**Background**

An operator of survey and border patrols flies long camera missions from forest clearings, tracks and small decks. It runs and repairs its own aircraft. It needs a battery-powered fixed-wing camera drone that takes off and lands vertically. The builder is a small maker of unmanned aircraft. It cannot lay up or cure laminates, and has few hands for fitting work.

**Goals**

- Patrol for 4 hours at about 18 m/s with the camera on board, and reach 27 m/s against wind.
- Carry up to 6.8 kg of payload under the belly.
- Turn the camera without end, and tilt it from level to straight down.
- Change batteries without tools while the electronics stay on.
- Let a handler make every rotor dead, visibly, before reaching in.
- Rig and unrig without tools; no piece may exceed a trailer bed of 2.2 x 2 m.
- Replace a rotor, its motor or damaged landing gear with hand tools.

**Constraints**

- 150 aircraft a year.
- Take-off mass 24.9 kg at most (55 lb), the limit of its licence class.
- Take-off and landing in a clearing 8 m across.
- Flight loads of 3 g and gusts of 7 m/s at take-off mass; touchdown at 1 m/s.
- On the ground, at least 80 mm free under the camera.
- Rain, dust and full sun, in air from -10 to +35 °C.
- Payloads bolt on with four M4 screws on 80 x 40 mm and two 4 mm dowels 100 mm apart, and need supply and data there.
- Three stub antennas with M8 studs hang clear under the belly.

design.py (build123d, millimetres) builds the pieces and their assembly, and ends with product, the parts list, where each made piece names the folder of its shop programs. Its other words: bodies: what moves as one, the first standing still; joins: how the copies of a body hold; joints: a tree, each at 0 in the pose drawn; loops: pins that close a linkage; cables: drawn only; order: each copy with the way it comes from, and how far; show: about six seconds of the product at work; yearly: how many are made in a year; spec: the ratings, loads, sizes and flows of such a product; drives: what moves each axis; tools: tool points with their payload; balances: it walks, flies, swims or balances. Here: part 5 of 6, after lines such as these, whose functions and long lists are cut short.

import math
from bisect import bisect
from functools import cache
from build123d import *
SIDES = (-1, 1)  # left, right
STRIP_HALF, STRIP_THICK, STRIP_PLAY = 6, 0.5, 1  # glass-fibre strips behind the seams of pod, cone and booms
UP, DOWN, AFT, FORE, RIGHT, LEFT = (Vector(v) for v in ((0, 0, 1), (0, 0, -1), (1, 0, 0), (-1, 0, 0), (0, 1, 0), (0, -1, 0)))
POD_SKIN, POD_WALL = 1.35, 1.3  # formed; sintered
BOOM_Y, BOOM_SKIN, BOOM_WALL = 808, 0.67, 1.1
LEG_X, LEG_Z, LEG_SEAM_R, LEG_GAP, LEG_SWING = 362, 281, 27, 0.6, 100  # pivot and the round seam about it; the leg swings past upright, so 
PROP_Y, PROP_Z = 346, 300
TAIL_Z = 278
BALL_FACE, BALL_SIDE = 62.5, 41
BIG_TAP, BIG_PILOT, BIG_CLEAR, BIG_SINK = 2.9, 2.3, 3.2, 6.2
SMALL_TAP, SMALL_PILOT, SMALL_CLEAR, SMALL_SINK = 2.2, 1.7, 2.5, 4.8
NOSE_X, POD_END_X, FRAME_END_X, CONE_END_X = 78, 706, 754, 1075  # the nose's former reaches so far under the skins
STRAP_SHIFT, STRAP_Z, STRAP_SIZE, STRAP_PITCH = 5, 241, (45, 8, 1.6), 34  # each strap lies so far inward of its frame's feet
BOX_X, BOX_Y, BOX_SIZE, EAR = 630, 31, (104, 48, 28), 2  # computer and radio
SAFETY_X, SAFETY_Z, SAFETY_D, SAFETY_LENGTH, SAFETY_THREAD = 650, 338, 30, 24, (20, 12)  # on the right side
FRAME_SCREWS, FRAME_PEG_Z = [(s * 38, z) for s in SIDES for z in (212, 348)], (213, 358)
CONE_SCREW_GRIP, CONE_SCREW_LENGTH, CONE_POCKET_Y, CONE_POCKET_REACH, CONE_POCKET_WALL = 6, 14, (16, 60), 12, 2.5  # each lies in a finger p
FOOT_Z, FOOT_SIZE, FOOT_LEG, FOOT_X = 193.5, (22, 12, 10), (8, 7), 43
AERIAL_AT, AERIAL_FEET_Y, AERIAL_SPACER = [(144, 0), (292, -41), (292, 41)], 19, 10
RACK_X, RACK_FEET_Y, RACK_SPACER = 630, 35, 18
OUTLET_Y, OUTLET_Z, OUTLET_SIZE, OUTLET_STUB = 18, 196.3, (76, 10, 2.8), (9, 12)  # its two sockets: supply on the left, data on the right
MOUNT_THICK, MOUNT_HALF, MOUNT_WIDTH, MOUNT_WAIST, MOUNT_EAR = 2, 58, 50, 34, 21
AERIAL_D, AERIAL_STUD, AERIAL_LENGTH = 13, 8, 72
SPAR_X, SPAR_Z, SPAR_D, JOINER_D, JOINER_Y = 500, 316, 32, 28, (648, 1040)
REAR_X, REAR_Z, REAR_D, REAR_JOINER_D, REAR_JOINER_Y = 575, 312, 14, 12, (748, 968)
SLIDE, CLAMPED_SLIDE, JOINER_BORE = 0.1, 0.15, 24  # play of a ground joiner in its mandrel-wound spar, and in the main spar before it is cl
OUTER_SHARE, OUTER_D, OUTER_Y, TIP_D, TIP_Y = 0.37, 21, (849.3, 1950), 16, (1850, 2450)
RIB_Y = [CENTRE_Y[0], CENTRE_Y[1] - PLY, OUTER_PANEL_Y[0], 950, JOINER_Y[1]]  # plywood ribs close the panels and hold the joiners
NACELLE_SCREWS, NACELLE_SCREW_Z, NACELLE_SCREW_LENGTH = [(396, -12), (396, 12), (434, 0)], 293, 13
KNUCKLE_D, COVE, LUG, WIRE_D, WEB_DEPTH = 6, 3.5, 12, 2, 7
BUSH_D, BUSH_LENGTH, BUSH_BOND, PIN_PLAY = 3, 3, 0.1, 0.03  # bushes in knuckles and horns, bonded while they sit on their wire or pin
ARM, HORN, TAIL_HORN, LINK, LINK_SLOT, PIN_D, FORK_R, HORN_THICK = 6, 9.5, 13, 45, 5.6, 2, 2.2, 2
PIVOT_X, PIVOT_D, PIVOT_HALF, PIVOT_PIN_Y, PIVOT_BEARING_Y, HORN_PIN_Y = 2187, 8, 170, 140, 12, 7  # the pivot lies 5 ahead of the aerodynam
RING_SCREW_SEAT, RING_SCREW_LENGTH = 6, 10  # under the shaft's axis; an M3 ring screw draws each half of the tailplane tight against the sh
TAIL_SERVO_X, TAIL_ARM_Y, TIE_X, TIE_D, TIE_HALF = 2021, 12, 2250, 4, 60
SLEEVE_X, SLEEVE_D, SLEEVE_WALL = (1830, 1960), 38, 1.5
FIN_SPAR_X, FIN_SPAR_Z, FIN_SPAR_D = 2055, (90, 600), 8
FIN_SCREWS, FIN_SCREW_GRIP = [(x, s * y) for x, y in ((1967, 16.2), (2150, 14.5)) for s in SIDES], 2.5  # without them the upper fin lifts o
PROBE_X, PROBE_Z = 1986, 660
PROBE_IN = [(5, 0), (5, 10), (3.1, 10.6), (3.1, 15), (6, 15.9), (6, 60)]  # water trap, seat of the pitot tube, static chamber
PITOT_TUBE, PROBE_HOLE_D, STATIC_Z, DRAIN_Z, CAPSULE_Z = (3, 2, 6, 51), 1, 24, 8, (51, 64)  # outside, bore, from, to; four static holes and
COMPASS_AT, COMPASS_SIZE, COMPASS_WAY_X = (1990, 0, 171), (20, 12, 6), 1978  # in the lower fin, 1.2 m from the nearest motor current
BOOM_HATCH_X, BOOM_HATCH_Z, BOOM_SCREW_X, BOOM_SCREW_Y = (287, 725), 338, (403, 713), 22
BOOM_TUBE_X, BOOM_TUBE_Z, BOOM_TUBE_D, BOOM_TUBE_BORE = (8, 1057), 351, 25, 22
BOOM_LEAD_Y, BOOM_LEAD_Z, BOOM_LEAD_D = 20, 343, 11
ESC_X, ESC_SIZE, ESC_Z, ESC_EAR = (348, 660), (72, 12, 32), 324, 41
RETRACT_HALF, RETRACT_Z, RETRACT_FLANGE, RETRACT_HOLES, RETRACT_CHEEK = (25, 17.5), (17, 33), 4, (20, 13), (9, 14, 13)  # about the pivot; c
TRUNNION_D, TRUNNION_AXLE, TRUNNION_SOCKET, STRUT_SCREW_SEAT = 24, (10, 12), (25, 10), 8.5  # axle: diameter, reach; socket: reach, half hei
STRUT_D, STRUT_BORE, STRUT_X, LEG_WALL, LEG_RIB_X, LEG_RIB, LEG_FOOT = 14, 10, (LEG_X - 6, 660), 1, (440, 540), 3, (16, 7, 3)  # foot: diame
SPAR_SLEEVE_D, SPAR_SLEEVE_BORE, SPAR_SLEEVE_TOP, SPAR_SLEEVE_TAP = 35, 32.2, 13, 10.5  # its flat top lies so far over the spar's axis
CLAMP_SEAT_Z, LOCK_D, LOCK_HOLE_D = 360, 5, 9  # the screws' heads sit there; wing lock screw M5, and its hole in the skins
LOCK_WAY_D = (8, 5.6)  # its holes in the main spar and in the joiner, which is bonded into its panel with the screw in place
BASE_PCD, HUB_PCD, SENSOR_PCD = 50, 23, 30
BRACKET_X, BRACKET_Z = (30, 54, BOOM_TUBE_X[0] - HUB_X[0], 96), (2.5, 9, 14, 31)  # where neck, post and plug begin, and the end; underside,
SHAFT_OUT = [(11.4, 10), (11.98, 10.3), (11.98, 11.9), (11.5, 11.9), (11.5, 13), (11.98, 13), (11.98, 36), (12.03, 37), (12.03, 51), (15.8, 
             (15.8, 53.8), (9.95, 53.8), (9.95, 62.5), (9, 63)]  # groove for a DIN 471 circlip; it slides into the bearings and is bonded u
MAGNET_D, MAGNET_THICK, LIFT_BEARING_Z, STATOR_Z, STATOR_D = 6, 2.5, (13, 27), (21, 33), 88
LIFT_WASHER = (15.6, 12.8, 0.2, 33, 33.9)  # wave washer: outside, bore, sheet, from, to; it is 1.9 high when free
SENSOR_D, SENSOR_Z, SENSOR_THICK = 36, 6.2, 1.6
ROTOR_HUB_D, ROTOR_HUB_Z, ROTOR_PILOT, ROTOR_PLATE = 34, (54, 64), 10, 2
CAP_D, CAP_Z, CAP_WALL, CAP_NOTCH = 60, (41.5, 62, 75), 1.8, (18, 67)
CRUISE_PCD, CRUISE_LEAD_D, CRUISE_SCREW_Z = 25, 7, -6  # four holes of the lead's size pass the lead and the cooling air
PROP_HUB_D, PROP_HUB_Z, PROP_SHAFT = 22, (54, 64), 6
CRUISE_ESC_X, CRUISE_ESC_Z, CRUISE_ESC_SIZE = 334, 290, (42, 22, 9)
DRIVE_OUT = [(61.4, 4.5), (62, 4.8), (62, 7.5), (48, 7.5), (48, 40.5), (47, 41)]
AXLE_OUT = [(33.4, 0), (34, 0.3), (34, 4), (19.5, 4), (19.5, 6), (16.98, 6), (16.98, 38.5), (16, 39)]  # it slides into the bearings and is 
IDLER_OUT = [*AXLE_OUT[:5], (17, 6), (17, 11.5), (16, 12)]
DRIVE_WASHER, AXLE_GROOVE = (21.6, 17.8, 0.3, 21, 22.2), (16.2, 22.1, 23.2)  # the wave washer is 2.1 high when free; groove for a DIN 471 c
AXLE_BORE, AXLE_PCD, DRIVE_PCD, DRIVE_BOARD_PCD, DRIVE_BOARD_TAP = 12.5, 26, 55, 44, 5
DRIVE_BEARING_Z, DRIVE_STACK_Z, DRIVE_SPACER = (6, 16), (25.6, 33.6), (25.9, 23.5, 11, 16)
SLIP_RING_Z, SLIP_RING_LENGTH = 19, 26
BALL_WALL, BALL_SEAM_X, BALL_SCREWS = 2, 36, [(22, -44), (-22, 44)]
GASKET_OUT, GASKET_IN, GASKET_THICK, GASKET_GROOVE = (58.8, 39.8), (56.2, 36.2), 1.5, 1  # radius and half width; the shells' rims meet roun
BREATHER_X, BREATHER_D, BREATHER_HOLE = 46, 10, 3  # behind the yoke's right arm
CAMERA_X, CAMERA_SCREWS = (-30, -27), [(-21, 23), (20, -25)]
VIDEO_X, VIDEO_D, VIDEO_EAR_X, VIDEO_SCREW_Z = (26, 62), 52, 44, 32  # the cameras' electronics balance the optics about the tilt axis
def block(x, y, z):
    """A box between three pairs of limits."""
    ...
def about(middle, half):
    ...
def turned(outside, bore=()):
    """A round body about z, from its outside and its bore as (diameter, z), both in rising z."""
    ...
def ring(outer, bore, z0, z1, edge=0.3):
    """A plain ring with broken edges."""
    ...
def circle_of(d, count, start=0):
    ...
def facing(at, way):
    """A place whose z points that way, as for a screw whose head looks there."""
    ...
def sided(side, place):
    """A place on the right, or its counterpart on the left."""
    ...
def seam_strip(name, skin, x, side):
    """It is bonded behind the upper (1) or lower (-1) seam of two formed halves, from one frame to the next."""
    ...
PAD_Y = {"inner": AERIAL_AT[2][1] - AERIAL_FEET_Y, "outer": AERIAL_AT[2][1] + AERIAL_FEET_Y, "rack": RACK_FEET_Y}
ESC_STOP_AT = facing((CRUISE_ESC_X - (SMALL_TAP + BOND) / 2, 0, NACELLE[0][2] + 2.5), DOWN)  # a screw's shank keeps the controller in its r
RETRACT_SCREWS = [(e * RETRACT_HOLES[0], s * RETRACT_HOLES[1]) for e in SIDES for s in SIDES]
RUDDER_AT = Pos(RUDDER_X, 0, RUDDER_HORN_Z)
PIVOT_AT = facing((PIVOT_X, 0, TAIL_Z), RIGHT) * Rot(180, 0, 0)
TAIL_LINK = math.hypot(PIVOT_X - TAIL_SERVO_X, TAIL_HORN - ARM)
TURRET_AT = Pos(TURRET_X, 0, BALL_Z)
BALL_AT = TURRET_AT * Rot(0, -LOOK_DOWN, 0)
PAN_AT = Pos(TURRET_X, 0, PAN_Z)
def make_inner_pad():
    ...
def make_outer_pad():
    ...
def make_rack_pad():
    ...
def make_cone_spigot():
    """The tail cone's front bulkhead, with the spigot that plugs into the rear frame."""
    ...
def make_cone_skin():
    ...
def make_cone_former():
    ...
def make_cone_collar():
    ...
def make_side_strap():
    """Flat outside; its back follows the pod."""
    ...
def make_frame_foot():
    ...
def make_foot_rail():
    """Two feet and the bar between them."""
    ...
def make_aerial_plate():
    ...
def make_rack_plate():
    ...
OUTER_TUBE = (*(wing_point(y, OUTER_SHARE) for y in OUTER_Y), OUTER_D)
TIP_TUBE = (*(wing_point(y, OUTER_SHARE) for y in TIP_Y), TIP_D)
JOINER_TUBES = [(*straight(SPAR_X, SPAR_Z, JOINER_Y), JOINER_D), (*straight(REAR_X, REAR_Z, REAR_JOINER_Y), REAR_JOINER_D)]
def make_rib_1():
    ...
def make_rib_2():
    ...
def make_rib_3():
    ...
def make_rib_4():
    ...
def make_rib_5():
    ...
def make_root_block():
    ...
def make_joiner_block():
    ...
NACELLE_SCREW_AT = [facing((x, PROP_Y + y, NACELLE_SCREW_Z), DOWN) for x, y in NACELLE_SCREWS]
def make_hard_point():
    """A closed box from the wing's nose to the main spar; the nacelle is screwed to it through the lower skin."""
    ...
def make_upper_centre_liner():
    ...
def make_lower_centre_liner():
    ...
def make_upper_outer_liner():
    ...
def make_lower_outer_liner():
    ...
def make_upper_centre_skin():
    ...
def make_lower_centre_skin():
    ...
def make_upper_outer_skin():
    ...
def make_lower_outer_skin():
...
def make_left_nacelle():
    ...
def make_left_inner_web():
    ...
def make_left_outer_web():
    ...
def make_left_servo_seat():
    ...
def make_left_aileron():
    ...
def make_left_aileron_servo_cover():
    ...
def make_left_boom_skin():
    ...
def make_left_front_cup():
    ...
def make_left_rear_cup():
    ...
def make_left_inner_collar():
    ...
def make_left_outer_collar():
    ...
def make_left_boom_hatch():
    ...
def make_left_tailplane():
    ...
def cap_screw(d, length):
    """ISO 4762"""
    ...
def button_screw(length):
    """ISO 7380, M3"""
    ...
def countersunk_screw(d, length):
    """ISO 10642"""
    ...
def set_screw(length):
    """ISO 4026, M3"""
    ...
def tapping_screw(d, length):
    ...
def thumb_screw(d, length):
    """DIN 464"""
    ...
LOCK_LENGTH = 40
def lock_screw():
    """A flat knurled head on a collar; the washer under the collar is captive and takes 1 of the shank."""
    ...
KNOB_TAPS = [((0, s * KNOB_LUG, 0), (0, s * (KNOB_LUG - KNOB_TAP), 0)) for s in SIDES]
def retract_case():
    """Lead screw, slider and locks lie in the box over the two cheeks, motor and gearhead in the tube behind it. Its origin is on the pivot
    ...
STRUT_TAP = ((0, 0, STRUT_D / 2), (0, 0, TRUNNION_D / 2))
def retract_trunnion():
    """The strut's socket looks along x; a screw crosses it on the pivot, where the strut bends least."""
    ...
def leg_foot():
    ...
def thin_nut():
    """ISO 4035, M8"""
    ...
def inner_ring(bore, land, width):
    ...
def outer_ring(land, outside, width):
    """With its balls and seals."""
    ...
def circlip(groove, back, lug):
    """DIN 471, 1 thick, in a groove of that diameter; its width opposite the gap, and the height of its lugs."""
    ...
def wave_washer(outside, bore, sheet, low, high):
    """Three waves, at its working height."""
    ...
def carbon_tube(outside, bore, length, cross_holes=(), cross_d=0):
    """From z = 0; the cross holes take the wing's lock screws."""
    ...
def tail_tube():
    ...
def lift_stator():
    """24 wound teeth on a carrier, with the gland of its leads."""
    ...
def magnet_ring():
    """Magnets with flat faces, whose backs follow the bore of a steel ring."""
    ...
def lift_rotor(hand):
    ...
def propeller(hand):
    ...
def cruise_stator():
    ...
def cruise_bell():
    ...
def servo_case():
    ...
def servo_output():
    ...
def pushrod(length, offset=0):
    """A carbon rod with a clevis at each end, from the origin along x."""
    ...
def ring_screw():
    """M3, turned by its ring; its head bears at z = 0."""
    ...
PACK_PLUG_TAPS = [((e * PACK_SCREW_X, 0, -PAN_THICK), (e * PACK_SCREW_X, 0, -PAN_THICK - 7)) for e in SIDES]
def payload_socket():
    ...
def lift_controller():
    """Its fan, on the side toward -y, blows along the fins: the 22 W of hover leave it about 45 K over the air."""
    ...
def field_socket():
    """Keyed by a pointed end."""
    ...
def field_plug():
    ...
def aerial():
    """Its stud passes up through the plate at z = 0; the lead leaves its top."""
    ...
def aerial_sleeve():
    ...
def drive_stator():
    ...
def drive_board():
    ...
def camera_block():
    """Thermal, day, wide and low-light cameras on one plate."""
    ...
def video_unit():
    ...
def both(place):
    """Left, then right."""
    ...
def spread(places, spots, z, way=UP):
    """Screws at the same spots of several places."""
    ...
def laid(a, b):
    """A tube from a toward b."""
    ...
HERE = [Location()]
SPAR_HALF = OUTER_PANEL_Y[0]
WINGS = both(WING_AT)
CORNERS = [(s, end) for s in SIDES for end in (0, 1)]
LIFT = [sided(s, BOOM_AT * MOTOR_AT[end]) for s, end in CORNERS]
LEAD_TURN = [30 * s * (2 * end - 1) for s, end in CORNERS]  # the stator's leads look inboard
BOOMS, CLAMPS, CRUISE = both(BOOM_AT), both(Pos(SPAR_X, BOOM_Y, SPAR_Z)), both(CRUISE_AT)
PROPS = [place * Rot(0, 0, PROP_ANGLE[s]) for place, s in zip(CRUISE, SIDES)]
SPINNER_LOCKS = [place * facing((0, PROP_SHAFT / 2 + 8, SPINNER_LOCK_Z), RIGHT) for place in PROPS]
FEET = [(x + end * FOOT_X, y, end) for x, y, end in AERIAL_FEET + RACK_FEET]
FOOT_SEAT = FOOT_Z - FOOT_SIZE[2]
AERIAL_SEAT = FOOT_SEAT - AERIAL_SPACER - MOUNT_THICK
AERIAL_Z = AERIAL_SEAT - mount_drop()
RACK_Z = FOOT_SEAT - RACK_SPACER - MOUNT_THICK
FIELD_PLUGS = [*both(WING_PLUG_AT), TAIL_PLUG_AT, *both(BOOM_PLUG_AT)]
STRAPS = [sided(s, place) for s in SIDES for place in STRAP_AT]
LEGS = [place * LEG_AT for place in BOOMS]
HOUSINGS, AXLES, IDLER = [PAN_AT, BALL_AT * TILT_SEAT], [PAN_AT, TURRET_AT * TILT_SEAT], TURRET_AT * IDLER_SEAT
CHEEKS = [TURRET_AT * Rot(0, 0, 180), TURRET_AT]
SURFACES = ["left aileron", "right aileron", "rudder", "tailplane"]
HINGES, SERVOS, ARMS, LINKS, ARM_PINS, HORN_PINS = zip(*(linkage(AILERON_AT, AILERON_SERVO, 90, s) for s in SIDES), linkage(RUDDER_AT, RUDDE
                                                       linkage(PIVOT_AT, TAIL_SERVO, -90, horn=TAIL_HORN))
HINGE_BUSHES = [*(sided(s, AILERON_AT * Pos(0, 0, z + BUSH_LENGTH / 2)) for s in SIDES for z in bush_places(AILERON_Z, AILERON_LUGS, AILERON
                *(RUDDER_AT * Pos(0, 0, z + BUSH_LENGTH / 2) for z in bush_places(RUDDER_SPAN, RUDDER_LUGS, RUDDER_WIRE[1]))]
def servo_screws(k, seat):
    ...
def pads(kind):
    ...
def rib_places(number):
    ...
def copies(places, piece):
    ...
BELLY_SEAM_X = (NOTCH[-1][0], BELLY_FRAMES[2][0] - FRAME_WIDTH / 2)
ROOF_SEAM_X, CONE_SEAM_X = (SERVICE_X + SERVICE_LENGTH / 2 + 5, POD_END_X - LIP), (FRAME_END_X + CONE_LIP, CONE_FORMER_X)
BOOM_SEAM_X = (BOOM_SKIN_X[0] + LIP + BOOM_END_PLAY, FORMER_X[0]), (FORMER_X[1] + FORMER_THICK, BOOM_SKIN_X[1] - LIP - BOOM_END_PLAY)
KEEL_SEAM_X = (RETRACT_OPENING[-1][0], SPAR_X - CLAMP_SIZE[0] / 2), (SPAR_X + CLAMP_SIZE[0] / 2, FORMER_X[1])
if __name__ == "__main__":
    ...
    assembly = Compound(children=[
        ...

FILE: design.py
        *copies([facing((FRAME_END_X - CONE_SCREW_GRIP, y, z), FORE) for y, z in FRAME_SCREWS], thumb_screw(5, CONE_SCREW_LENGTH)),  # Tail thumb screw
        *copies(FIELD_PLUGS, field_socket()),  # Field socket
        *copies(FIELD_PLUGS, field_plug()),  # Field plug
        *copies(STRAPS, make_side_strap()),  # Side strap
        *copies(spread(STRAPS, [(e * STRAP_PITCH / 2, 0) for e in SIDES], STRAP_SIZE[2]), tapping_screw(SMALL_TAP, 9.5)),  # Strap screw
        # frames under the belly
        *copies(pads("inner"), make_inner_pad()),  # Inner pad
        *copies(pads("outer"), make_outer_pad()),  # Outer pad
        *copies(pads("rack"), make_rack_pad()),  # Rack pad
        *copies([Pos(x, y + s * AERIAL_FEET_Y, FOOT_Z) for x, y in AERIAL_AT for s in SIDES], make_foot_rail()),  # Foot rail
        *copies([Pos(x, y, FOOT_Z) * Rot(0, 0, 90 - 90 * end) for x, y, end in FEET[12:]], make_frame_foot()),  # Frame foot
        *copies(both(Pos(RACK_X, OUTLET_Y, OUTLET_Z)), payload_socket()),  # Payload socket
        *copies([Pos(x, y, FOOT_SEAT) for x, y, _ in FEET[:12]], ring(6, 3.2, -AERIAL_SPACER, 0, 0.2)),  # Short spacer
        *copies([Pos(x, y, FOOT_SEAT) for x, y, _ in FEET[12:]], ring(6, 3.2, -RACK_SPACER, 0, 0.2)),  # Long spacer
        *copies([Pos(x, y, AERIAL_Z) for x, y in AERIAL_AT], make_aerial_plate()),  # Aerial plate
        Pos(RACK_X, 0, RACK_Z) * make_rack_plate(),  # Rack plate-1
        *copies([facing((x, y, AERIAL_SEAT), DOWN) for x, y, _ in FEET[:12] if abs(y) != PAD_Y["outer"]], tapping_screw(BIG_TAP, 38)),  # Foot screw
        *copies([facing((x, y, AERIAL_SEAT), DOWN) for x, y, _ in FEET[:12] if abs(y) == PAD_Y["outer"]]
                + [facing((x, y, RACK_Z), DOWN) for x, y, _ in FEET[12:]], tapping_screw(BIG_TAP, 45)),  # Long foot screw
        *copies([Pos(x, y, AERIAL_Z) for x, y in AERIAL_AT], aerial()),  # Aerial
        *copies([Pos(x, y, AERIAL_Z) for x, y in AERIAL_AT], aerial_sleeve()),  # Aerial radome
        *copies([Pos(x, y, AERIAL_Z + MOUNT_THICK) for x, y in AERIAL_AT], thin_nut()),  # Aerial nut
        # wing
        facing((SPAR_X, -SPAR_HALF, SPAR_Z), RIGHT) * carbon_tube(SPAR_D, JOINER_D + CLAMPED_SLIDE, 2 * SPAR_HALF, about(SPAR_HALF, BOOM_Y), LOCK_WAY_D[0]),  # Main spar-1
        facing((REAR_X, -SPAR_HALF, REAR_Z), RIGHT) * carbon_tube(REAR_D, REAR_JOINER_D + SLIDE, 2 * SPAR_HALF),  # Rear spar-1
        WINGS[0] * make_left_lower_centre_skin(),  # Left lower centre skin-1
        WINGS[1] * make_lower_centre_skin(),  # Lower centre skin-1
        WINGS[0] * make_left_upper_centre_skin(),  # Left upper centre skin-1
        WINGS[1] * make_upper_centre_skin(),  # Upper centre skin-1
        WINGS[0] * make_left_lower_outer_skin(),  # Left lower outer skin-1
        WINGS[1] * make_lower_outer_skin(),  # Lower outer skin-1
        WINGS[0] * make_left_upper_outer_skin(),  # Left upper outer skin-1
        WINGS[1] * make_upper_outer_skin(),  # Upper outer skin-1
        *copies(rib_places(1), make_rib_1()),  # Rib 1
        *copies(rib_places(2), make_rib_2()),  # Rib 2
        *copies(rib_places(3), make_rib_3()),  # Rib 3
        *copies(rib_places(4), make_rib_4()),  # Rib 4
        *copies(rib_places(5), make_rib_5()),  # Rib 5
        make_left_root_block(),  # Left root block-1
        make_root_block(),  # Root block-1
        make_left_joiner_block(),  # Left joiner block-1
        make_joiner_block(),  # Joiner block-1
        make_left_hard_point(),  # Left hard point-1
        make_hard_point(),  # Hard point-1
        make_left_upper_centre_liner(),  # Left upper centre liner-1
        make_upper_centre_liner(),  # Upper centre liner-1
        make_left_lower_centre_liner(),  # Left lower centre liner-1
        make_lower_centre_liner(),  # Lower centre liner-1
        make_left_upper_outer_liner(),  # Left upper outer liner-1
        make_upper_outer_liner(),  # Upper outer liner-1
        make_left_lower_outer_liner(),  # Left lower outer liner-1
        make_lower_outer_liner(),  # Lower outer liner-1
        make_left_wing_tip(),  # Left wing tip-1
        make_wing_tip(),  # Wing tip-1
        make_left_inner_web(),  # Left inner web-1
        make_inner_web(),  # Inner web-1
        make_left_outer_web(),  # Left outer web-1
        make_outer_web(),  # Outer web-1
        make_left_servo_seat(),  # Left servo seat-1
        make_servo_seat(),  # Servo seat-1
        Pos(0, -PROP_Y, 0) * make_left_nacelle(),  # Left nacelle-1
        Pos(0, PROP_Y, 0) * make_nacelle(),  # Nacelle-1
        *copies([sided(s, place) for s in SIDES for place in NACELLE_SCREW_AT], tapping_screw(BIG_TAP, NACELLE_SCREW_LENGTH)),  # Nacelle screw
        *copies(both(facing(JOINER_TUBES[0][0], RIGHT)), carbon_tube(JOINER_D, JOINER_BORE, JOINER_Y[1] - JOINER_Y[0], [BOOM_Y - JOINER_Y[0]], LOCK_WAY_D[1])),  # Wing joiner
        *copies(both(facing(JOINER_TUBES[1][0], RIGHT)), carbon_tube(REAR_JOINER_D, 10, REAR_JOINER_Y[1] - REAR_JOINER_Y[0])),  # Rear joiner
        *copies(both(laid(*OUTER_TUBE[:2])), carbon_tube(OUTER_D, TIP_D + SLIDE, (OUTER_TUBE[1] - OUTER_TUBE[0]).length)),  # Outer spar
        *copies(both(laid(*TIP_TUBE[:2])), carbon_tube(TIP_D, 14, (TIP_TUBE[1] - TIP_TUBE[0]).length)),  # Tip spar
        make_left_aileron(),  # Left aileron-1
        make_aileron(),  # Aileron-1
        *copies(HINGES[:2], ring(WIRE_D, 0, *AILERON_WIRE)),  # Aileron wire
        make_left_aileron_servo_cover(),  # Left aileron servo cover-1
        make_aileron_servo_cover(),  # Aileron servo cover-1
        # servos and linkages: left aileron, right aileron, rudder, tailplane
        *copies(SERVOS, servo_case()),  # Servo case
        *copies(ARMS, servo_output()),  # Servo output
        *copies(LINKS[:3], pushrod(LINK)),  # Pushrod
        LINKS[3] * pushrod(TAIL_LINK, TAIL_ARM_Y),  # Long pushrod-1
        *copies(ARM_PINS, ring(PIN_D, 0, 0, 6, 0.2)),  # Arm pin
        *copies(HORN_PINS, ring(PIN_D, 0, 0, 6, 0.2)),  # Horn pin
        *copies([place * Pos(0, 0, 2.4) for place in HORN_PINS], ring(BUSH_D, PIN_D + PIN_PLAY, *about(0, HORN_THICK / 2), 0.1)),  # Horn bush
        *copies(HINGE_BUSHES, ring(BUSH_D, WIRE_D + PIN_PLAY, *about(0, BUSH_LENGTH / 2), 0.1)),  # Hinge bush
        *copies([place for k in range(3) for place in servo_screws(k, 3.5)], tapping_screw(SMALL_TAP, 9.5)),  # Servo screw
        *copies(servo_screws(3, 1), tapping_screw(SMALL_TAP, 6.5)),  # Tail servo screw
        # cruise drives
        *copies(CRUISE, make_motor_mount()),  # Motor mount
        *copies([sided(s, place) for s in SIDES for place in CRUISE_SCREW_AT], countersunk_screw(3, 6)),  # Mount screw
        *copies(CRUISE, cruise_stator()),  # Cruise stator
        *copies(PROPS, cruise_bell()),  # Cruise bell
        *copies(spread(CRUISE, circle_of(CRUISE_PCD, 4, 45), 0, DOWN), cap_screw(3, 6)),  # Cruise screw
        PROPS[0] * Pos(0, 0, sum(PROP_HUB_Z) / 2) * propeller(-1),  # Left propeller-1
        PROPS[1] * Pos(0, 0, sum(PROP_HUB_Z) / 2) * propeller(1),  # Right propeller-1
        *copies(PROPS, make_spinner()),  # Spinner
        *copies(SPINNER_LOCKS, set_screw(8)),  # Spinner lock
        *copies(both(Pos(CRUISE_ESC_X, PROP_Y, CRUISE_ESC_Z)), block((0, CRUISE_ESC_SIZE[0]), about(0, CRUISE_ESC_SIZE[1] / 2), about(0, CRUISE_ESC_SIZE[2] / 2))),  # Cruise controller
        *copies(both(Pos(0, PROP_Y, 0) * ESC_STOP_AT), tapping_screw(SMALL_TAP, 13)),  # Stop screw
        # booms
        *copies(BOOMS, make_left_boom_skin()),  # Left boom skin
        *copies(BOOMS, make_boom_skin()),  # Boom skin
        *copies(BOOMS, make_front_former()),  # Front former
        *copies(BOOMS, make_rear_former()),  # Rear former
        *copies(BOOMS, make_front_shelf()),  # Front shelf
        *copies(BOOMS, make_rear_shelf()),  # Rear shelf
        *copies(BOOMS, seam_strip("boom", BOOM_SKIN, BOOM_SEAM_X[0], 1)),  # Upper front strip
        *copies(BOOMS, seam_strip("boom", BOOM_SKIN, BOOM_SEAM_X[0], -1)),  # Lower front strip
        *copies(BOOMS, seam_strip("boom", BOOM_SKIN, BOOM_SEAM_X[1], 1)),  # Upper rear strip
        *copies(BOOMS, seam_strip("boom", BOOM_SKIN, BOOM_SEAM_X[1], -1)),  # Lower rear strip
        *copies(BOOMS, seam_strip("boom", BOOM_SKIN, KEEL_SEAM_X[0], -1)),  # Front keel strip
        *copies(BOOMS, seam_strip("boom", BOOM_SKIN, KEEL_SEAM_X[1], -1)),  # Rear keel strip
        BOOMS[0] * make_left_front_cup(),  # Left front cup-1
        BOOMS[1] * make_front_cup(),  # Front cup-1
        BOOMS[0] * make_left_rear_cup(),  # Left rear cup-1
        BOOMS[1] * make_rear_cup(),  # Rear cup-1
        BOOMS[0] * make_left_inner_collar(),  # Left inner collar-1
        BOOMS[1] * make_inner_collar(),  # Inner collar-1
        BOOMS[0] * make_left_outer_collar(),  # Left outer collar-1
        BOOMS[1] * make_outer_collar(),  # Outer collar-1
        BOOMS[0] * make_left_boom_hatch(),  # Left boom hatch-1
        BOOMS[1] * make_boom_hatch(),  # Boom hatch-1
        *copies([Pos(x, s * (BOOM_Y + BOOM_SCREW_Y), BOOM_HATCH_Z + 2.5) for s in SIDES for x in BOOM_SCREW_X], tapping_screw(BIG_TAP, 9.5)),  # Boom hatch screw
        *copies(both(facing((BOOM_TUBE_X[0], BOOM_Y, BOOM_TUBE_Z), AFT)), carbon_tube(BOOM_TUBE_D, BOOM_TUBE_BORE, BOOM_TUBE_X[1] - BOOM_TUBE_X[0])),  # Boom tube
        *copies(CLAMPS, make_spar_sleeve()),  # Spar sleeve
        *copies(CLAMPS, make_clamp_core()),  # Clamp core
        *copies(CLAMPS, make_tube_cap()),  # Tube cap
        *copies(spread(CLAMPS, CLAMP_SCREWS, CLAMP_SEAT_Z - SPAR_Z), cap_screw(4, 40)),  # Clamp screw
        *copies(spread(CLAMPS, [(0, 0)], -SPAR_SLEEVE_D / 2, DOWN), lock_screw()),  # Wing lock screw
        *copies([Pos(x, s * (BOOM_Y - BOOM_LEAD_Y), ESC_Z) * Rot(0, 0, 90 - 90 * s) for s in SIDES for x in ESC_X], lift_controller()),  # Lift controller
        *copies([Pos(x + e * ESC_EAR, s * (BOOM_Y - BOOM_LEAD_Y), ESC_Z + EAR) for s in SIDES for x in ESC_X for e in SIDES], tapping_screw(BIG_TAP, 9.5)),  # Controller screw
        # landing legs: left, right
        *copies(LEGS, retract_case()),  # Retract case
        *copies(LEGS, retract_trunnion()),  # Retract trunnion
        *copies(spread(LEGS, RETRACT_SCREWS, RETRACT_Z[1] - RETRACT_FLANGE, DOWN), cap_screw(4, 12)),  # Retract screw
        *copies(BOOMS, make_leg_fairing()),  # Leg fairing
        *copies(BOOMS, make_leg()),  # Leg
        *copies([place * Plane((STRUT_X[0], 0, LEG_Z), x_dir=RIGHT, z_dir=AFT).location for place in BOOMS], carbon_tube(STRUT_D, STRUT_BORE, STRUT_X[1] - STRUT_X[0], [LEG_X - STRUT_X[0]], 3.1)),  # Leg strut
        *copies(spread(LEGS, [(0, 0)], -STRUT_SCREW_SEAT, DOWN), cap_screw(3, 20)),  # Strut screw
        *copies([place * LEG_FOOT_AT for place in BOOMS], leg_foot()),  # Leg foot
        *copies([place * LEG_FOOT_AT * Pos(0, 0, LEG_FOOT[2]) for place in BOOMS], tapping_screw(BIG_TAP, 13)),  # Leg foot screw
        # lift motors: front left, rear left, front right, rear right
        *copies(LIFT, make_motor_bracket()),  # Motor bracket
        *copies(LIFT, make_motor_base()),  # Motor base
        *copies(spread(LIFT, BASE_SCREWS, BRACKET_Z[0], DOWN), countersunk_screw(4, 12)),  # Base screw
        *copies([place * Pos(0, 0, z) for place in LIFT for z in LIFT_BEARING_Z], outer_ring(15.8, 24, 6)),  # Lift bearing outer
        *copies([place * Pos(0, 0, z) for place in LIFT for z in LIFT_BEARING_Z], inner_ring(12, 15.8, 6)),  # Lift bearing inner
        *copies(LIFT, make_race_spacer()),  # Race spacer
        *copies([place * Rot(0, 0, turn) for place, turn in zip(LIFT, LEAD_TURN)], lift_stator()),  # Lift stator
        *copies(LIFT, make_motor_bell()),  # Motor bell
        *copies(LIFT, magnet_ring()),  # Magnet ring
        *copies(LIFT, make_motor_shaft()),  # Motor shaft
        *copies(LIFT, make_bell_spacer()),  # Bell spacer
        *copies([place * Pos(0, 0, LIFT_BEARING_Z[0] - 1) for place in LIFT], circlip(SHAFT_OUT[3][0], 1.8, 3.3)),  # Circlip
        *copies(LIFT, wave_washer(*LIFT_WASHER)),  # Lift wave washer
        *copies([place * Pos(0, 0, SHAFT_OUT[0][1]) for place in LIFT], ring(MAGNET_D, 0, 0, MAGNET_THICK, 0.1)),  # Sensor magnet
        *copies([place * Pos(0, 0, SENSOR_Z) for place in LIFT], make_sensor_board()),  # Sensor board
        *copies(spread(LIFT, circle_of(SENSOR_PCD, 2, 90), SENSOR_Z, DOWN), cap_screw(2, 5)),  # Sensor screw
        *copies(LIFT[0::3], lift_rotor(-1)),  # Clockwise rotor
        *copies(LIFT[1:3], lift_rotor(1)),  # Anticlockwise rotor
        *copies([place * Pos(0, 0, ROTOR_HUB_Z[1]) for place in LIFT], make_rotor_plate()),  # Rotor plate
        *copies(spread(LIFT, circle_of(HUB_PCD, 4, 45), ROTOR_HUB_Z[1] + ROTOR_PLATE), button_screw(20)),  # Hub screw
        *copies(LIFT, make_rotor_cap()),  # Rotor cap
        *copies(spread(LIFT, [(0, 0)], CAP_Z[2] - 0.2), countersunk_screw(3, 20)),  # Cap screw
        # tail
        make_left_cone_skin(),  # Left cone skin-1
        make_cone_skin(),  # Cone skin-1
        make_cone_spigot(),  # Cone spigot-1
        make_cone_former(),  # Cone former-1
        make_cone_collar(),  # Cone collar-1
        seam_strip("pod", POD_SKIN, CONE_SEAM_X, 1),  # Upper cone strip-1
        seam_strip("pod", POD_SKIN, CONE_SEAM_X, -1),  # Lower cone strip-1
        make_lower_hub(),  # Lower hub-1
        make_upper_hub(),  # Upper hub-1
        facing((0, 0, TAIL_Z), AFT) * tail_tube(),  # Tail tube-1
        facing((SLEEVE_X[0], 0, TAIL_Z), AFT) * make_tail_sleeve(),  # Tail sleeve-1
        make_lower_fin(),  # Lower fin-1
        make_upper_fin(),  # Upper fin-1
        *copies(spread(HERE, FIN_SCREWS, TAIL_Z - FIN_SCREW_GRIP, DOWN), cap_screw(3, 8)),  # Fin screw
        Pos(*COMPASS_AT) * block(about(0, COMPASS_SIZE[0] / 2), about(0, COMPASS_SIZE[1] / 2), (0, COMPASS_SIZE[2])),  # Compass-1
        Pos(FIN_SPAR_X, 0, FIN_SPAR_Z[0]) * carbon_tube(FIN_SPAR_D, 6, FIN_SPAR_Z[1] - FIN_SPAR_Z[0]),  # Fin spar-1
        make_rudder(),  # Rudder-1
        RUDDER_AT * ring(WIRE_D, 0, RUDDER_WIRE[0] + 22, RUDDER_WIRE[1] - 1),  # Rudder wire-1
        make_rudder_servo_cover(),  # Rudder servo cover-1
        facing((PROBE_X, 0, PROBE_Z), AFT) * make_air_probe(),  # Air probe-1
        facing((PROBE_X, 0, PROBE_Z), AFT) * ring(*PITOT_TUBE, 0.1),  # Pitot tube-1
        facing((PROBE_X, 0, PROBE_Z), AFT) * ring(PROBE_IN[-1][0] - 0.05, 0, *CAPSULE_Z),  # Airspeed sensor-1
        PIVOT_AT * make_tailplane_shaft(),  # Tailplane shaft-1
        PIVOT_AT * make_tailplane_horn(),  # Tailplane horn-1
        PIVOT_AT * facing((0, -6, HORN_PIN_Y), RIGHT) * ring(PIN_D, 0, 0, 12, 0.2),  # Cross pin-1
        *copies(both(facing((PIVOT_X, PIVOT_BEARING_Y, TAIL_Z), RIGHT)), outer_ring(10.6, 16, 5)),  # Tail bearing outer
        *copies(both(facing((PIVOT_X, PIVOT_BEARING_Y, TAIL_Z), RIGHT)), inner_ring(8, 10.6, 5)),  # Tail bearing inner
        make_left_tailplane(),  # Left tailplane-1
        make_tailplane(),  # Tailplane-1
        facing((TIE_X, -TIE_HALF, TAIL_Z), RIGHT) * ring(TIE_D, 0, 0, 2 * TIE_HALF),  # Tailplane tie-1
        *copies([facing((PIVOT_X, s * PIVOT_PIN_Y, TAIL_Z - RING_SCREW_SEAT), DOWN) for s in SIDES], ring_screw()),  # Ring screw
        # turret: the drives are pan, then tilt
        *copies(HOUSINGS, make_drive_housing()),  # Drive housing
        *copies(spread(HOUSINGS, circle_of(DRIVE_PCD, 4, 45), DRIVE_OUT[0][1], DOWN), tapping_screw(BIG_TAP, 9.5)),  # Housing screw
        *copies([*(place * Pos(0, 0, z) for place in HOUSINGS for z in DRIVE_BEARING_Z), IDLER * Pos(0, 0, DRIVE_BEARING_Z[0])], outer_ring(19.9, 26, 5)),  # Turret bearing outer
        *copies([*(place * Pos(0, 0, z) for place in AXLES for z in DRIVE_BEARING_Z), IDLER * Pos(0, 0, DRIVE_BEARING_Z[0])], inner_ring(17, 19.9, 5)),  # Turret bearing inner
        *copies(AXLES, make_drive_axle()),  # Drive axle
        IDLER * make_idler_axle(),  # Idler axle-1
        PAN_AT * ring(AXLE_BORE - 0.1, 9, 0, IDLER_OUT[-1][1], 0.5),  # Cable bush-1
        IDLER * ring(AXLE_BORE - 0.1, 2.5, 0, IDLER_OUT[-1][1], 0.5),  # Harness grommet-1
        AXLES[1] * ring(AXLE_BORE - 0.1, 0, 0, 6, 0.5),  # Axle plug-1
        *copies(HOUSINGS, make_drive_spacer()),  # Drive spacer
        *copies(AXLES, wave_washer(*DRIVE_WASHER)),  # Drive wave washer
        *copies([place * Pos(0, 0, DRIVE_WASHER[4]) for place in AXLES], circlip(AXLE_GROOVE[0], 2.3, 3.8)),  # Drive circlip
        *copies(AXLES, ring(24.7, 17.04, *DRIVE_STACK_Z)),  # Drive rotor
        *copies(HOUSINGS, drive_stator()),  # Drive stator

        *copies(AXLES, ring(23, 17.04, AXLE_OUT[-1][1] - 4, AXLE_OUT[-1][1])),  # Encoder ring
        *copies(HOUSINGS, drive_board()),  # Drive board
        *copies(spread(HOUSINGS, circle_of(DRIVE_BOARD_PCD, 3), DRIVE_OUT[-1][1] + 1.6), cap_screw(2, 6)),  # Drive board screw
        PAN_AT * Pos(0, 0, SLIP_RING_Z) * turned([(AXLE_BORE - 0.06, 0), (AXLE_BORE - 0.06, 18)], [(0, 0), (0, 8), (8.06, 8), (8.06, 16), (5.06, 16), (5.06, 18)]),  # Slip ring body-1
        PAN_AT * Pos(0, 0, SLIP_RING_Z) * turned([(8, 8.1), (8, 15.9), (5, 15.9), (5, SLIP_RING_LENGTH)]),  # Slip ring spindle-1
        TURRET_AT * make_yoke(),  # Yoke-1
        *copies(spread([*AXLES, IDLER], AXLE_SCREWS, -2.5, DOWN), button_screw(6)),  # Axle screw
        *copies(CHEEKS, make_yoke_cap()),  # Yoke cap
        BALL_AT * make_ball_front(),  # Ball front-1
        BALL_AT * make_ball_back(),  # Ball back-1
        BALL_AT * facing((BALL_SEAM_X - GASKET_GROOVE, 0, 0), AFT) * make_ball_gasket(),  # Ball gasket-1
        BALL_AT * facing((BREATHER_X, BALL_SIDE - BALL_WALL, 0), LEFT) * ring(BREATHER_D, 0, 0, 0.4, 0.1),  # Breather-1
        BALL_AT * camera_block(),  # Camera block-1
        BALL_AT * video_unit(),  # Video unit-1
        *copies([BALL_AT * facing((VIDEO_EAR_X - EAR, 0, s * VIDEO_SCREW_Z), FORE) for s in SIDES], tapping_screw(BIG_TAP, 9.5)),  # Video screw
        *copies([BALL_AT * facing((x, y, z), AFT) for x, spots in ((CAMERA_X[1], CAMERA_SCREWS), (BALL_SEAM_X + 2.5, BALL_SCREWS)) for y, z in spots], tapping_screw(BIG_TAP, 9.5)),  # Ball screw
    ])


# ---------------------------------------------------------------- the product
GREY, BLACK, LIGHT = "#a6a8aa paint", "#1c1c1e paint", "#dcdcdc paint"
SKINS = ["Pod skin", "Cone skin", "Boom skin", "Upper centre skin", "Lower centre skin", "Upper outer skin", "Lower outer skin"]
LINERS = ["Upper centre liner", "Lower centre liner", "Upper outer liner", "Lower outer liner"]
HANDED = ["Frame cover", "Wing stub", "Wing tip", "Nacelle", "Aileron", "Aileron servo cover", "Front cup", "Rear cup", "Inner collar", "Outer collar", "Boom hatch", "Tailplane"]
HANDED_INSIDE = ["Tray rail", "Saddle block", "Inner web", "Outer web", "Servo seat", "Root block", "Joiner block", "Hard point"]
RIBS = [f"Rib {k + 1}" for k in range(len(RIB_Y))]
WORD = {-1: "left", 1: "right"}
ROTORS = [f"{('front', 'rear')[end]} {WORD[s]} rotor" for s, end in CORNERS]
ROTOR_COPIES = ["Clockwise rotor-1", "Anticlockwise rotor-1", "Anticlockwise rotor-2", "Clockwise rotor-2"]
ROTOR_HAND = (-1, 1, 1, -1)
LINK_COPIES = ["Pushrod-1", "Pushrod-2", "Pushrod-3", "Long pushrod-1"]
SURFACE_RANGE = (20, 20, 25, 15)


def hand(name, side):
    return f"{name}-1" if side > 0 else f"Left {name.lower()}-1"


def pairs(names):
    return [*names, *(f"Left {name.lower()}" for name in names)]


def one(name, k):
    return f"{name}-{k + 1}"


def some(name, k, count):
    """The k-th set of so many copies."""
    return [one(name, k * count + i) for i in range(count)]


def made(material, finish, *names):
    return {name: {"folder": name.lower().replace(" ", "_"), "material": material, "finish": finish} for name in names}


def unit(name, material, finish, grams, *threads):
    return {"bought": name, "material": material, "finish": finish, "grams": grams, **({"threads": list(threads)} if threads else {})}


def standard(name, *pieces, **more):
    return {piece: {"bought": name, **more} for piece in pieces}


def thread(male, d, pitch, a, b):
    return {"male": male, "d": d, "pitch": pitch, "from": list(a), "to": list(b)}


def carbon(name, grams, finish="#202022 plastic"):
    return unit(f"carbon fibre {name}", "carbon fibre epoxy", finish, grams)


LIFT_MOTOR = "frameless outrunner motor 8812, 120 KV, 43 V 2100 W, N42SH magnets"
CRUISE_MOTOR = "brushless outrunner motor 3525, 230 KV, 43 V 900 W, shaft 6"
TURRET_MOTOR = "frameless torque motor 40 x 8, bore 17, 0.1 N m"
SERVO = "digital wing servo 27 x 12 x 26, steel gears, 8 V, 0.75 N m"
SLIP_RING = "capsule slip ring 12.5, 12 ways 2 A"
AERIAL = "stub antenna with M8 stud"
SAFETY_LOOP = "anti-spark safety loop connector 250 A with screw lock"
RETRACT = "electric landing gear retract actuator for 30 kg aircraft, 107 long with its geared motor, 100 degrees, locked at both ends to 90 N m, 8 V 1 A"
BOOM_STRIPS = {"Upper front strip": BOOM_SEAM_X[0], "Lower front strip": BOOM_SEAM_X[0], "Upper rear strip": BOOM_SEAM_X[1], "Lower rear strip": BOOM_SEAM_X[1],
               "Front keel strip": KEEL_SEAM_X[0], "Rear keel strip": KEEL_SEAM_X[1]}
STRIPS = {"Belly strip": BELLY_SEAM_X, "Roof strip": ROOF_SEAM_X, "Upper cone strip": CONE_SEAM_X, "Lower cone strip": CONE_SEAM_X, **BOOM_STRIPS}
PIECES = {
    **made("PC", GREY, *pairs(SKINS)),
    **made("plywood", "birch", *RIBS),
    **made("foam", "#e6d9a8 foam", *pairs(LINERS)),
    **made("PA12", GREY, "Nose", "Battery hatch", "Service hatch", "Rear frame", "Turret deck", "Inner pad", "Outer pad", "Rack pad", "Leg fairing", "Leg", "Lower hub", "Upper hub", "Lower fin", "Upper fin", "Rudder",
           "Rudder servo cover", "Rotor cap", *pairs(HANDED)),
    **made("PA12", LIGHT, "Side strap"),
    **made("PA12", "#bdbcb8 paint", "Yoke", "Yoke cap", "Ball front", "Ball back"),
    **made("PA12", BLACK, "Nose cover", "Frame foot", "Foot rail"),
    **made("PA12", "#8c8c8c plastic", "Cover frame", "Belly frame", "Pan rail", "Hatch deck", "Service deck", "Rear bulkhead", "Cone spigot", "Cone former", "Cone collar", "Front former", "Rear former",
           "Front shelf", "Rear shelf", "Pack keeper", "Tailplane horn", *pairs(HANDED_INSIDE)),
    **made("acrylic", "#55575a plastic", "Port window"),
    **made("foam", "black foam", "Pack pad", "Ball gasket"),
    **made("aluminium 5052-H32", "aluminium", "Battery pan"),
    **made("aluminium 5052-H32", LIGHT, "Aerial plate"),
    **made("aluminium 7075-T6", LIGHT, "Rack plate"),
    **made("aluminium 7075-T6", "aluminium", "Avionics tray", "Drive axle", "Idler axle", "Tailplane shaft"),
    **made("aluminium 7075-T6", "anodised aluminium", "Saddle plate", "Rotor plate"),
    **made("aluminium 6061-T6", "anodised aluminium", "Spar sleeve", "Clamp core", "Tube cap", "Tail sleeve", "Motor bracket"),
    **made("aluminium 6061-T6", "aluminium", "Race spacer", "Bell spacer", "Drive spacer"),
    **made("aluminium 6061-T6", "black anodised aluminium", "Motor base", "Drive housing", "Spinner"),
    **made("aluminium 6061-T6", GREY, "Motor bell", "Motor mount", "Air probe"),
    **made("stainless steel 303", "stainless steel", "Motor shaft"),
    **made("FR4", "green", "Power board", "Sensor board"),
    **standard("TAPPING 2.9x9.5", "Pan screw", "Service screw", "Boom hatch screw", "Controller screw", "Housing screw", "Ball screw", "Video screw", "Diode screw"),
    **standard("TAPPING 2.9x9.5", "Cover screw", finish="blackened steel"),
    **standard("TAPPING 2.9x38", "Foot screw"), **standard("TAPPING 2.9x45", "Long foot screw"), **standard("TAPPING 2.2x9.5", "Servo screw", "Strap screw"),
    **standard("TAPPING 2.2x6.5", "Tail servo screw"), **standard("TAPPING 2.2x13", "Stop screw"), **standard("TAPPING 2.9x13", "Nacelle screw", "Leg foot screw"),
    **standard("ISO4762 M2x5", "Sensor screw"), **standard("ISO4762 M2x6", "Drive board screw"), **standard("ISO4762 M3x5", "Unit screw"),
    **standard("ISO4762 M3x6", "Cruise screw"), **standard("ISO4762 M4x12", "Frame screw", "Retract screw"), **standard("ISO4762 M3x20", "Strut screw"), **standard("ISO4762 M3x10", "Board screw"),
    **standard("ISO4762 M3x8", "Fin screw"), **standard("ISO4762 M3x14", "Saddle screw"), **standard("ISO4762 M4x40", "Clamp screw"), **standard("ISO7380 M3x6", "Axle screw", "Pack plug screw"),
    **standard("ISO7380 M3x20", "Hub screw"), **standard("ISO10642 M3x6", "Mount screw"), **standard("ISO10642 M3x20", "Cap screw"),
    **standard("ISO10642 M4x12", "Base screw"), **standard("ISO4026 M3x8", "Spinner lock"), **standard("ISO4035 M8", "Aerial nut"),
    **standard("INSERT M3x6", "Insert"), **standard("INSERT M4x8", "Big insert"), **standard("INSERT M5x8", "Tail insert"),
    **standard("ISO2338 2x6", "Arm pin", "Horn pin"), **standard("ISO2338 2x12", "Cross pin"),
    **standard("MAGNET 6x2.5", "Sensor magnet"),  # it is magnetised across its diameter
    **standard("BEARING 6901", "Lift bearing outer", "Lift bearing inner"), **standard("BEARING 688", "Tail bearing outer", "Tail bearing inner"),
    **standard("BEARING 6803", "Turret bearing outer", "Turret bearing inner"),
    "Thumb screw": unit("knurled thumb screw M3 x 10, with collar and locking patch, head 12 x 7.5", "stainless steel 303", "stainless steel", 3.7, thread(True, 3, 0.5, (0, 0, 0), (0, 0, -10))),
    "Tail thumb screw": unit("knurled thumb screw M5 x 14, with collar and locking patch, head 20 x 11.5", "stainless steel 303", "stainless steel", 17, thread(True, 5, 0.8, (0, 0, 0), (0, 0, -CONE_SCREW_LENGTH))),
    "Wing lock screw": unit("flat knurled screw M5 x 40 with captive washer and locking patch, head 20 x 4", "stainless steel 303", "stainless steel", 17, thread(True, LOCK_D, 0.8, (0, 0, -25), (0, 0, 1 - LOCK_LENGTH))),
    "Retract case": unit(RETRACT, "aluminium, steel", "black anodised aluminium", 215, *(thread(False, 3, 0.5, *ends) for ends in KNOB_TAPS)),
    "Retract trunnion": unit(RETRACT, "aluminium", "aluminium", 22, thread(False, 3, 0.5, *STRUT_TAP)),
    "Leg strut": carbon("tube 14 x 10 x 304, cross-drilled", 36), "Leg foot": unit("screw-on rubber foot 16 x 7 with steel washer", "rubber EPDM", "#8e9092 rubber", 2),
    "Circlip": unit("shaft circlip DIN 471 12 x 1, groove 11.5 x 1.1", "spring steel", "blackened spring steel", 0.5),
    "Drive circlip": unit("shaft circlip DIN 471 17 x 1, groove 16.2 x 1.1", "spring steel", "blackened spring steel", 0.8),
    "Lift wave washer": {**unit("wave spring washer for bearing 625, 15.6 x 12.8 x 0.2, 20 N", "spring steel", "bright steel", 0.1), "flexible": True},
    "Drive wave washer": {**unit("wave spring washer for bearing 608, 21.6 x 17.8 x 0.3, 30 N", "spring steel", "bright steel", 0.3), "flexible": True},
    "Board spacer": unit("aluminium spacer 6 x 3.2 x 5", "aluminium", "aluminium", 0.3),
    "Edge trim": unit("self-adhesive rubber edge trim for 3 mm sheet, 6 x 5.5 x 25", "rubber EPDM", "black rubber", 0.6),
    "Short spacer": unit("aluminium spacer 6 x 3.2 x 10", "aluminium", "aluminium", 0.5),
    "Long spacer": unit("aluminium spacer 6 x 3.2 x 18", "aluminium", "aluminium", 1),
    "Cable bush": unit("nylon bush 12.4 x 9 x 12", "PA6", "white plastic", 0.8),
    "Harness grommet": unit("split rubber grommet 12.4 x 2.5 x 12", "silicone", "black rubber", 1.6), "Axle plug": unit("rubber bung 12.4 x 6", "silicone", "black rubber", 0.8),
    "Breather": unit("self-adhesive breather membrane 10, IP67", "polyester-backed membrane", "white plastic", 0.05),
    "Horn bush": unit("sintered bronze bush 2 x 3 x 2", "sintered bronze", "bronze", 0.06), "Hinge bush": unit("nylon bush 2 x 3 x 3", "PA6", "white plastic", 0.02),
    "Pitot tube": unit("capillary tube 3 x 2 x 45", "stainless steel 304", "stainless steel", 1.4),
    **{name: unit(f"glass-fibre strip 12 x 0.5 x {length:.0f}", "glass fibre epoxy", "#c9d2b4 plastic", round(0.011 * length, 1)) for name, (x0, x1) in STRIPS.items() for length in [x1 - x0 - 2 * STRIP_PLAY]},
    "Ring screw": unit("ring screw M3 x 10 with locking patch", "stainless steel", "stainless steel", 1.7, thread(True, 3, 0.5, (0, 0, 0), (0, 0, -RING_SCREW_LENGTH))),
    "Main spar": carbon("tube 32 x 28.15 x 1696, high modulus, half its plies at 45 degrees, cross-drilled", 489), "Rear spar": carbon("tube 14 x 12.1 x 1696", 102),
    "Wing joiner": carbon("tube 28 x 24 x 392, ground, cross-drilled", 99), "Rear joiner": carbon("tube 12 x 10 x 220, ground", 12),
    "Outer spar": carbon("tube 21 x 16.1 x 1107", 245), "Tip spar": carbon("tube 16 x 14 x 604", 44), "Boom tube": carbon("tube 25 x 22 x 1049", 180),
    "Fin spar": carbon("tube 8 x 6 x 510", 17), "Tailplane tie": carbon("rod 4 x 120", 2.3), "Tail tube": carbon("tapered tail boom 46 to 41 x 934", 275, GREY),
    "Aileron wire": carbon("ground rod 2 x 611", 2.9), "Rudder wire": carbon("ground rod 2 x 405", 2),
    "Pushrod": carbon("pushrod 3 x 45 with two clevises", 1), "Long pushrod": carbon("pushrod 3 x 166 with two clevises", 2.5),
    "Clockwise rotor": carbon("propeller 28 x 9.2, clockwise", 115, "#38383a plastic"), "Anticlockwise rotor": carbon("propeller 28 x 9.2, anticlockwise", 115, "#38383a plastic"),
    "Left propeller": carbon("propeller 13 x 10, left-hand", 26), "Right propeller": carbon("propeller 13 x 10, right-hand", 26),
    "Lift stator": unit(LIFT_MOTOR, "laminated silicon steel, copper", "copper", 300),
    "Magnet ring": unit(LIFT_MOTOR, "steel ring with neodymium magnets", "nickel", 90),
    "Cruise stator": unit(CRUISE_MOTOR, "laminated silicon steel, copper", "copper", 150, *(thread(False, 3, 0.5, (x, y, 3), (x, y, 8)) for x, y in circle_of(CRUISE_PCD, 4, 45))),
    "Cruise bell": unit(CRUISE_MOTOR, "steel, aluminium, neodymium magnets", "black anodised aluminium", 95, thread(True, PROP_SHAFT, 1, (0, 0, PROP_HUB_Z[1] - 2), (0, 0, PROP_HUB_Z[1] + 7))),
    "Drive stator": unit(TURRET_MOTOR, "laminated silicon steel, copper", "copper", 60), "Drive rotor": unit(TURRET_MOTOR, "steel ring with neodymium magnets", "nickel", 15),
    "Encoder ring": unit("magnetic encoder ring 23 x 17 x 4", "steel, ferrite", "blackened steel", 5),
    "Drive board": unit("gimbal motor driver board with absolute encoder, 12 V 3 A", "FR4", "green", 9),
    "Slip ring body": unit(SLIP_RING, "plastic, gold contacts", "black plastic", 4), "Slip ring spindle": unit(SLIP_RING, "plastic, gold contacts", "brass", 2),
    "Camera block": unit("thermal and daylight camera block with sealed front lenses and inertial sensor, 12 V 4 W", "aluminium, germanium, glass", "#18181c plastic", 200),
    "Video unit": unit("camera electronics and video encoder, potted, 12 V 4 W", "aluminium", "black anodised aluminium", 160),
    "Nose camera": unit("forward camera, sealed behind a square window 30 x 27, 5 V 1 W", "aluminium, glass", "#18181c plastic", 18),
    "Servo case": unit(SERVO, "aluminium", "#8c1c24 paint", 20), "Servo output": unit(SERVO, "steel", "steel", 1.5),
    "Lift controller": unit("field-oriented motor controller 43 V 60 A, CAN, with sensor input, finned sink and fan, no regeneration", "aluminium", "black anodised aluminium", 78),
    "Cruise controller": unit("motor controller 43 V 25 A, CAN, freewheeling, no regeneration", "aluminium", "black anodised aluminium", 30),
    "Battery pack": unit("lithium-ion pouch pack 12S2P 43 V 24 Ah, 200 A for 10 s, with protection board, fuse, thermistor and a gauge on CAN", "cells in a PC-ABS V0 case", "#2c2f33 plastic", 3100),
    "Pack plug": unit("blind-mate battery plug 250 A with 8 signal ways, floating, all contacts shrouded", "PA6, gold contacts", "#e0b020 plastic", 22, *(thread(False, 3, 0.5, *ends) for ends in PACK_PLUG_TAPS)),
    "Ideal diodes": unit("dual ideal-diode module 60 V, 2 x 200 A for 10 s, potted", "aluminium", "black anodised aluminium", 55),
    "Payload socket": unit("flat sealed socket, 8 ways 5 A", "PBT, gold contacts", LIGHT, 4),
    "Autopilot": unit("autopilot with inertial unit and barometer, 5 V 3 W", "aluminium", "#d86a1c paint", 75),
    "Mission computer": unit("mission computer 12 V 15 W, finned case", "aluminium", "black anodised aluminium", 230),
    "Radio": unit("data radio with three antenna ports, 12 V 12 W, finned case", "aluminium", "aluminium", 210),
    "Satellite antenna": unit("satellite receiver puck, 5 V", "plastic", GREY, 28), "Compass": unit("three-axis magnetometer, potted, CAN, 5 V", "plastic", "black plastic", 3),
    "Airspeed sensor": unit("air data capsule with a centre port for total and a ring port for static pressure, 5 V", "steel", "steel", 2),
    "Safety socket": unit(SAFETY_LOOP, "PA6, gold contacts", "black plastic", 30, thread(False, SAFETY_THREAD[0], 1.5, (0, 0, 0), (0, 0, -SAFETY_THREAD[1] - 2))),
    "Safety plug": unit(SAFETY_LOOP, "PA6, gold contacts", "#c0281e plastic", 18, thread(True, SAFETY_THREAD[0], 1.5, (0, 0, 0), (0, 0, -SAFETY_THREAD[1]))),
    "Field socket": unit("keyed blind-mate socket, 8 ways 5 A, insert floating by 0.5", "PBT, gold contacts", "black plastic", 2), "Field plug": unit("keyed blind-mate plug, 8 ways 5 A", "PBT, gold contacts", "black plastic", 2),
    "Aerial": unit(AERIAL, "brass, plastic", "black plastic", 20, thread(True, AERIAL_STUD, 1.25, (0, 0, 0), (0, 0, 10))), "Aerial radome": unit(AERIAL, "glass fibre", "#d0d0d0 plastic", 4),
}


def turning(k):
    """What turns with the axle of a turret drive."""
    return [*some("Turret bearing inner", k, 2), *(one(name, k) for name in ("Drive axle", "Drive wave washer", "Drive circlip", "Drive rotor", "Encoder ring"))]


RUDDER_BUSHES, FIN_INSERTS = [one("Hinge bush", k) for k in range(8, 11)], some("Insert", 1, 4)
BODIES = {
    "airframe": [],
    **{name: [ROTOR_COPIES[k], *some("Lift bearing inner", k, 2), *some("Hub screw", k, 4),
              *(one(piece, k) for piece in ("Motor bell", "Magnet ring", "Motor shaft", "Bell spacer", "Lift wave washer", "Circlip", "Sensor magnet", "Rotor plate", "Rotor cap", "Cap screw"))] for k, name in enumerate(ROTORS)},
    **{f"{WORD[s]} propeller": [one("Cruise bell", k), f"{WORD[s].title()} propeller-1", one("Spinner", k), one("Spinner lock", k)] for k, s in enumerate(SIDES)},
    **{f"{WORD[s]} aileron": [hand("Aileron", s), one("Horn bush", k), *some("Hinge bush", k, 4)] for k, s in enumerate(SIDES)},
    "rudder": ["Rudder-1", "Horn bush-3", *RUDDER_BUSHES],
    "tailplane": ["Tailplane shaft-1", "Tailplane horn-1", "Horn bush-4", "Cross pin-1", "Left tailplane-1", "Tailplane-1", "Tailplane tie-1", *some("Ring screw", 0, 2), *some("Tail bearing inner", 0, 2)],
    **{f"{name} arm": [one("Servo output", k)] for k, name in enumerate(SURFACES)},
    **{f"{name} rod": [LINK_COPIES[k], one("Arm pin", k), one("Horn pin", k)] for k, name in enumerate(SURFACES)},
    **{f"{WORD[s]} leg": [one(name, k) for name in ("Retract trunnion", "Leg strut", "Strut screw", "Leg", "Leg foot", "Leg foot screw")] for k, s in enumerate(SIDES)},
    "yoke": ["Yoke-1", *turning(0), *turning(1), "Idler axle-1", "Turret bearing inner-5", "Slip ring body-1", "Cable bush-1", "Harness grommet-1", "Axle plug-1",
             *some("Axle screw", 0, 9), *some("Yoke cap", 0, 2)],
    "ball": ["Ball front-1", "Ball back-1", "Ball gasket-1", "Breather-1", "Camera block-1", "Video unit-1", *some("Video screw", 0, 2), *some("Ball screw", 0, 4), "Drive housing-2", *some("Housing screw", 1, 4), *some("Turret bearing outer", 1, 2),
             "Turret bearing outer-5", "Drive spacer-2", "Drive stator-2", "Drive board-2", *some("Drive board screw", 1, 3)],
}


def joined(how, host, *pieces):
    return [[piece, host, how] for piece in pieces]


POD_FRAMES = ["Cover frame-1", *some("Belly frame", 0, 4), "Rear bulkhead-1", "Service deck-1", "Turret deck-1"]
CONE_FRAMES = ["Cone spigot-1", "Cone former-1", "Cone collar-1"]
POD_STRIPS, CONE_STRIPS = [*some("Belly strip", 0, 3), "Roof strip-1"], ["Upper cone strip-1", "Lower cone strip-1"]
JOINS = [
    # Screws into metal take thread-locker, and pressed bearing rings retaining compound; the joins don't list it
    *joined("glue", "Pod skin-1", "Left pod skin-1", "Safety socket-1", "Satellite antenna-1"), *joined("glue", "Nose-1", "Nose camera-1"), *joined("glue", "Avionics tray-1", *some("Edge trim", 0, 4)),
    *(join for rail in some("Pan rail", 0, 2) for join in joined("glue", rail, *POD_FRAMES[:3])),
    *joined("glue", "Nose cover-1", *some("Port window", 0, 2)), *joined("glue", "Pack keeper-1", *some("Pack pad", 0, 2)),
    # All inserts are knurled and melted into the nylon, not pressed
    *joined("press", "Hatch deck-1", *some("Insert", 0, 4)), *joined("press", "Rear bulkhead-1", *some("Big insert", 0, 4)), *joined("press", "Cone spigot-1", *some("Tail insert", 0, 4)),
    *joined("glue", "Rear frame-1", "Field socket-3"), *joined("glue", "Cone spigot-1", "Field plug-3"), *joined("glue", "Cone skin-1", "Left cone skin-1"),
    *joined("glue", "Tail tube-1", *CONE_FRAMES[1:]), *joined("glue", "Tail sleeve-1", "Tail tube-1", "Lower hub-1"),
    *joined("glue", "Fin spar-1", "Lower fin-1", "Lower hub-1"), *joined("glue", "Lower hub-1", "Lower fin-1", *some("Tail bearing outer", 0, 2)),
    *joined("glue", "Upper fin-1", "Upper hub-1", "Air probe-1", "Rudder wire-1"), *joined("glue", "Air probe-1", "Airspeed sensor-1", "Pitot tube-1"),
    *joined("press", "Upper hub-1", *FIN_INSERTS), *joined("glue", "Lower fin-1", "Compass-1"), *joined("glue", "Rudder-1", "Horn bush-3", *RUDDER_BUSHES),
    *joined("press", "Tailplane shaft-1", "Cross pin-1"),
    *joined("glue", "Tailplane shaft-1", *some("Tail bearing inner", 0, 2)), *joined("glue", "Tailplane-1", "Tailplane tie-1"),
    *joined("glue", "Tailplane horn-1", "Tailplane shaft-1", "Cross pin-1", "Horn bush-4"),
    *joined("glue", "Ball front-1", "Turret bearing outer-5", "Camera block-1"), *joined("glue", "Ball back-1", "Breather-1"), *joined("press", "Idler axle-1", "Turret bearing inner-5"),
    *joined("glue", "Drive axle-1", "Slip ring body-1", "Cable bush-1"), *joined("glue", "Idler axle-1", "Harness grommet-1"), *joined("glue", "Drive axle-2", "Axle plug-1"),
    *joined("glue", "Drive board-1", "Slip ring spindle-1")]
for k, s in enumerate(SIDES):
    ribs, boom_skins = [one(name, k) for name in RIBS], [one("Left boom skin", k), one("Boom skin", k)][::s]  # inboard, outboard
    webs, boom_frames = [hand("Inner web", s), hand("Outer web", s)], [one(name, k) for name in ("Front former", "Rear former", "Front shelf", "Rear shelf", *BOOM_STRIPS)]
    blocks, liners = [hand("Root block", s), hand("Joiner block", s)], [hand(name, s) for name in LINERS]
    JOINS += [
        *joined("glue", hand("Pod skin", s), "Nose-1", "Hatch deck-1", one("Payload socket", k), *POD_FRAMES, *POD_STRIPS, *(hand(name, s) for name in ("Tray rail", "Saddle block", "Wing stub"))),
        *joined("glue", hand("Cone skin", s), *CONE_FRAMES, *CONE_STRIPS), *joined("snap", "Rear frame-1", hand("Frame cover", s)), *joined("snap", "Yoke-1", one("Yoke cap", k)),
        *(join for spar in ("Main spar-1", "Rear spar-1") for join in joined("glue", spar, hand("Saddle block", s), hand("Wing stub", s), *ribs[:2], liners[1])),
        *(join for skin in SKINS[3:5] for join in joined("glue", hand(skin, s), *ribs[:2], *(hand(name, s) for name in ("Nacelle", "Hard point")))),
        *(join for skin in SKINS[5:] for join in joined("glue", hand(skin, s), *ribs[2:], *webs, *blocks, hand("Wing tip", s))),
        *([foam, hand(skin, s), "glue"] for foam, skin in zip(liners, SKINS[3:])), [*liners[:2], "glue"], [*liners[2:], "glue"], [liners[0], "Main spar-1", "glue"],
        *(join for foam, tubes in zip(liners[2:], (["Outer spar"], ["Wing joiner", "Outer spar", "Tip spar"])) for join in joined("glue", foam, *(one(name, k) for name in tubes))),
        # A bead of filled epoxy backs the skins' seams at the leading and the trailing edge; it isn't drawn
        [hand(SKINS[3], s), hand(SKINS[4], s), "glue"], *joined("glue", hand(SKINS[5], s), hand(SKINS[6], s), hand("Servo seat", s)),
        *joined("glue", hand("Wing stub", s), ribs[0]), *joined("glue", "Main spar-1", hand("Hard point", s)),
        *joined("glue", one("Wing joiner", k), *ribs[2:4], *blocks), *joined("glue", one("Rear joiner", k), *ribs[2:4]), *joined("glue", ribs[2], one("Field plug", k)),
        *joined("glue", hand("Aileron", s), one("Horn bush", k), *some("Hinge bush", k, 4)),
        *joined("glue", one("Outer spar", k), *ribs[2:], *blocks), *joined("glue", one("Tip spar", k), one("Outer spar", k)), *joined("glue", one("Aileron wire", k), *webs),
        *joined("glue", one("Boom tube", k), *some("Motor bracket", k, 2)), *([hand(name, s), bracket, "glue"] for name, bracket in zip(("Front cup", "Rear cup"), some("Motor bracket", k, 2))),
        *joined("glue", ribs[1], one("Field socket", 3 + k)), *joined("glue", hand("Inner collar", s), one("Field plug", 3 + k)),
        *joined("glue", boom_skins[0], boom_skins[1], hand("Inner collar", s)), *joined("glue", hand("Outer collar", s), boom_skins[1], one("Field socket", k)),
        *(join for skin in boom_skins for join in joined("glue", skin, *boom_frames)),
        *joined("press", one("Front shelf", k), *some("Big insert", k + 1, 4)), *joined("glue", one("Leg strut", k), one("Leg", k)),
        *joined("glue", "Main spar-1", one("Spar sleeve", k)), *joined("glue", one("Boom tube", k), one("Clamp core", k), one("Tube cap", k), one("Front shelf", k)),
        *joined("press", one("Drive housing", k), *some("Turret bearing outer", k, 2)), *joined("glue", one("Drive axle", k), *some("Turret bearing inner", k, 2)),
        *joined("snap", one("Drive axle", k), one("Drive circlip", k)),
        *joined("glue", one("Drive housing", k), one("Drive stator", k)), *joined("glue", one("Drive axle", k), one("Drive rotor", k), one("Encoder ring", k))]
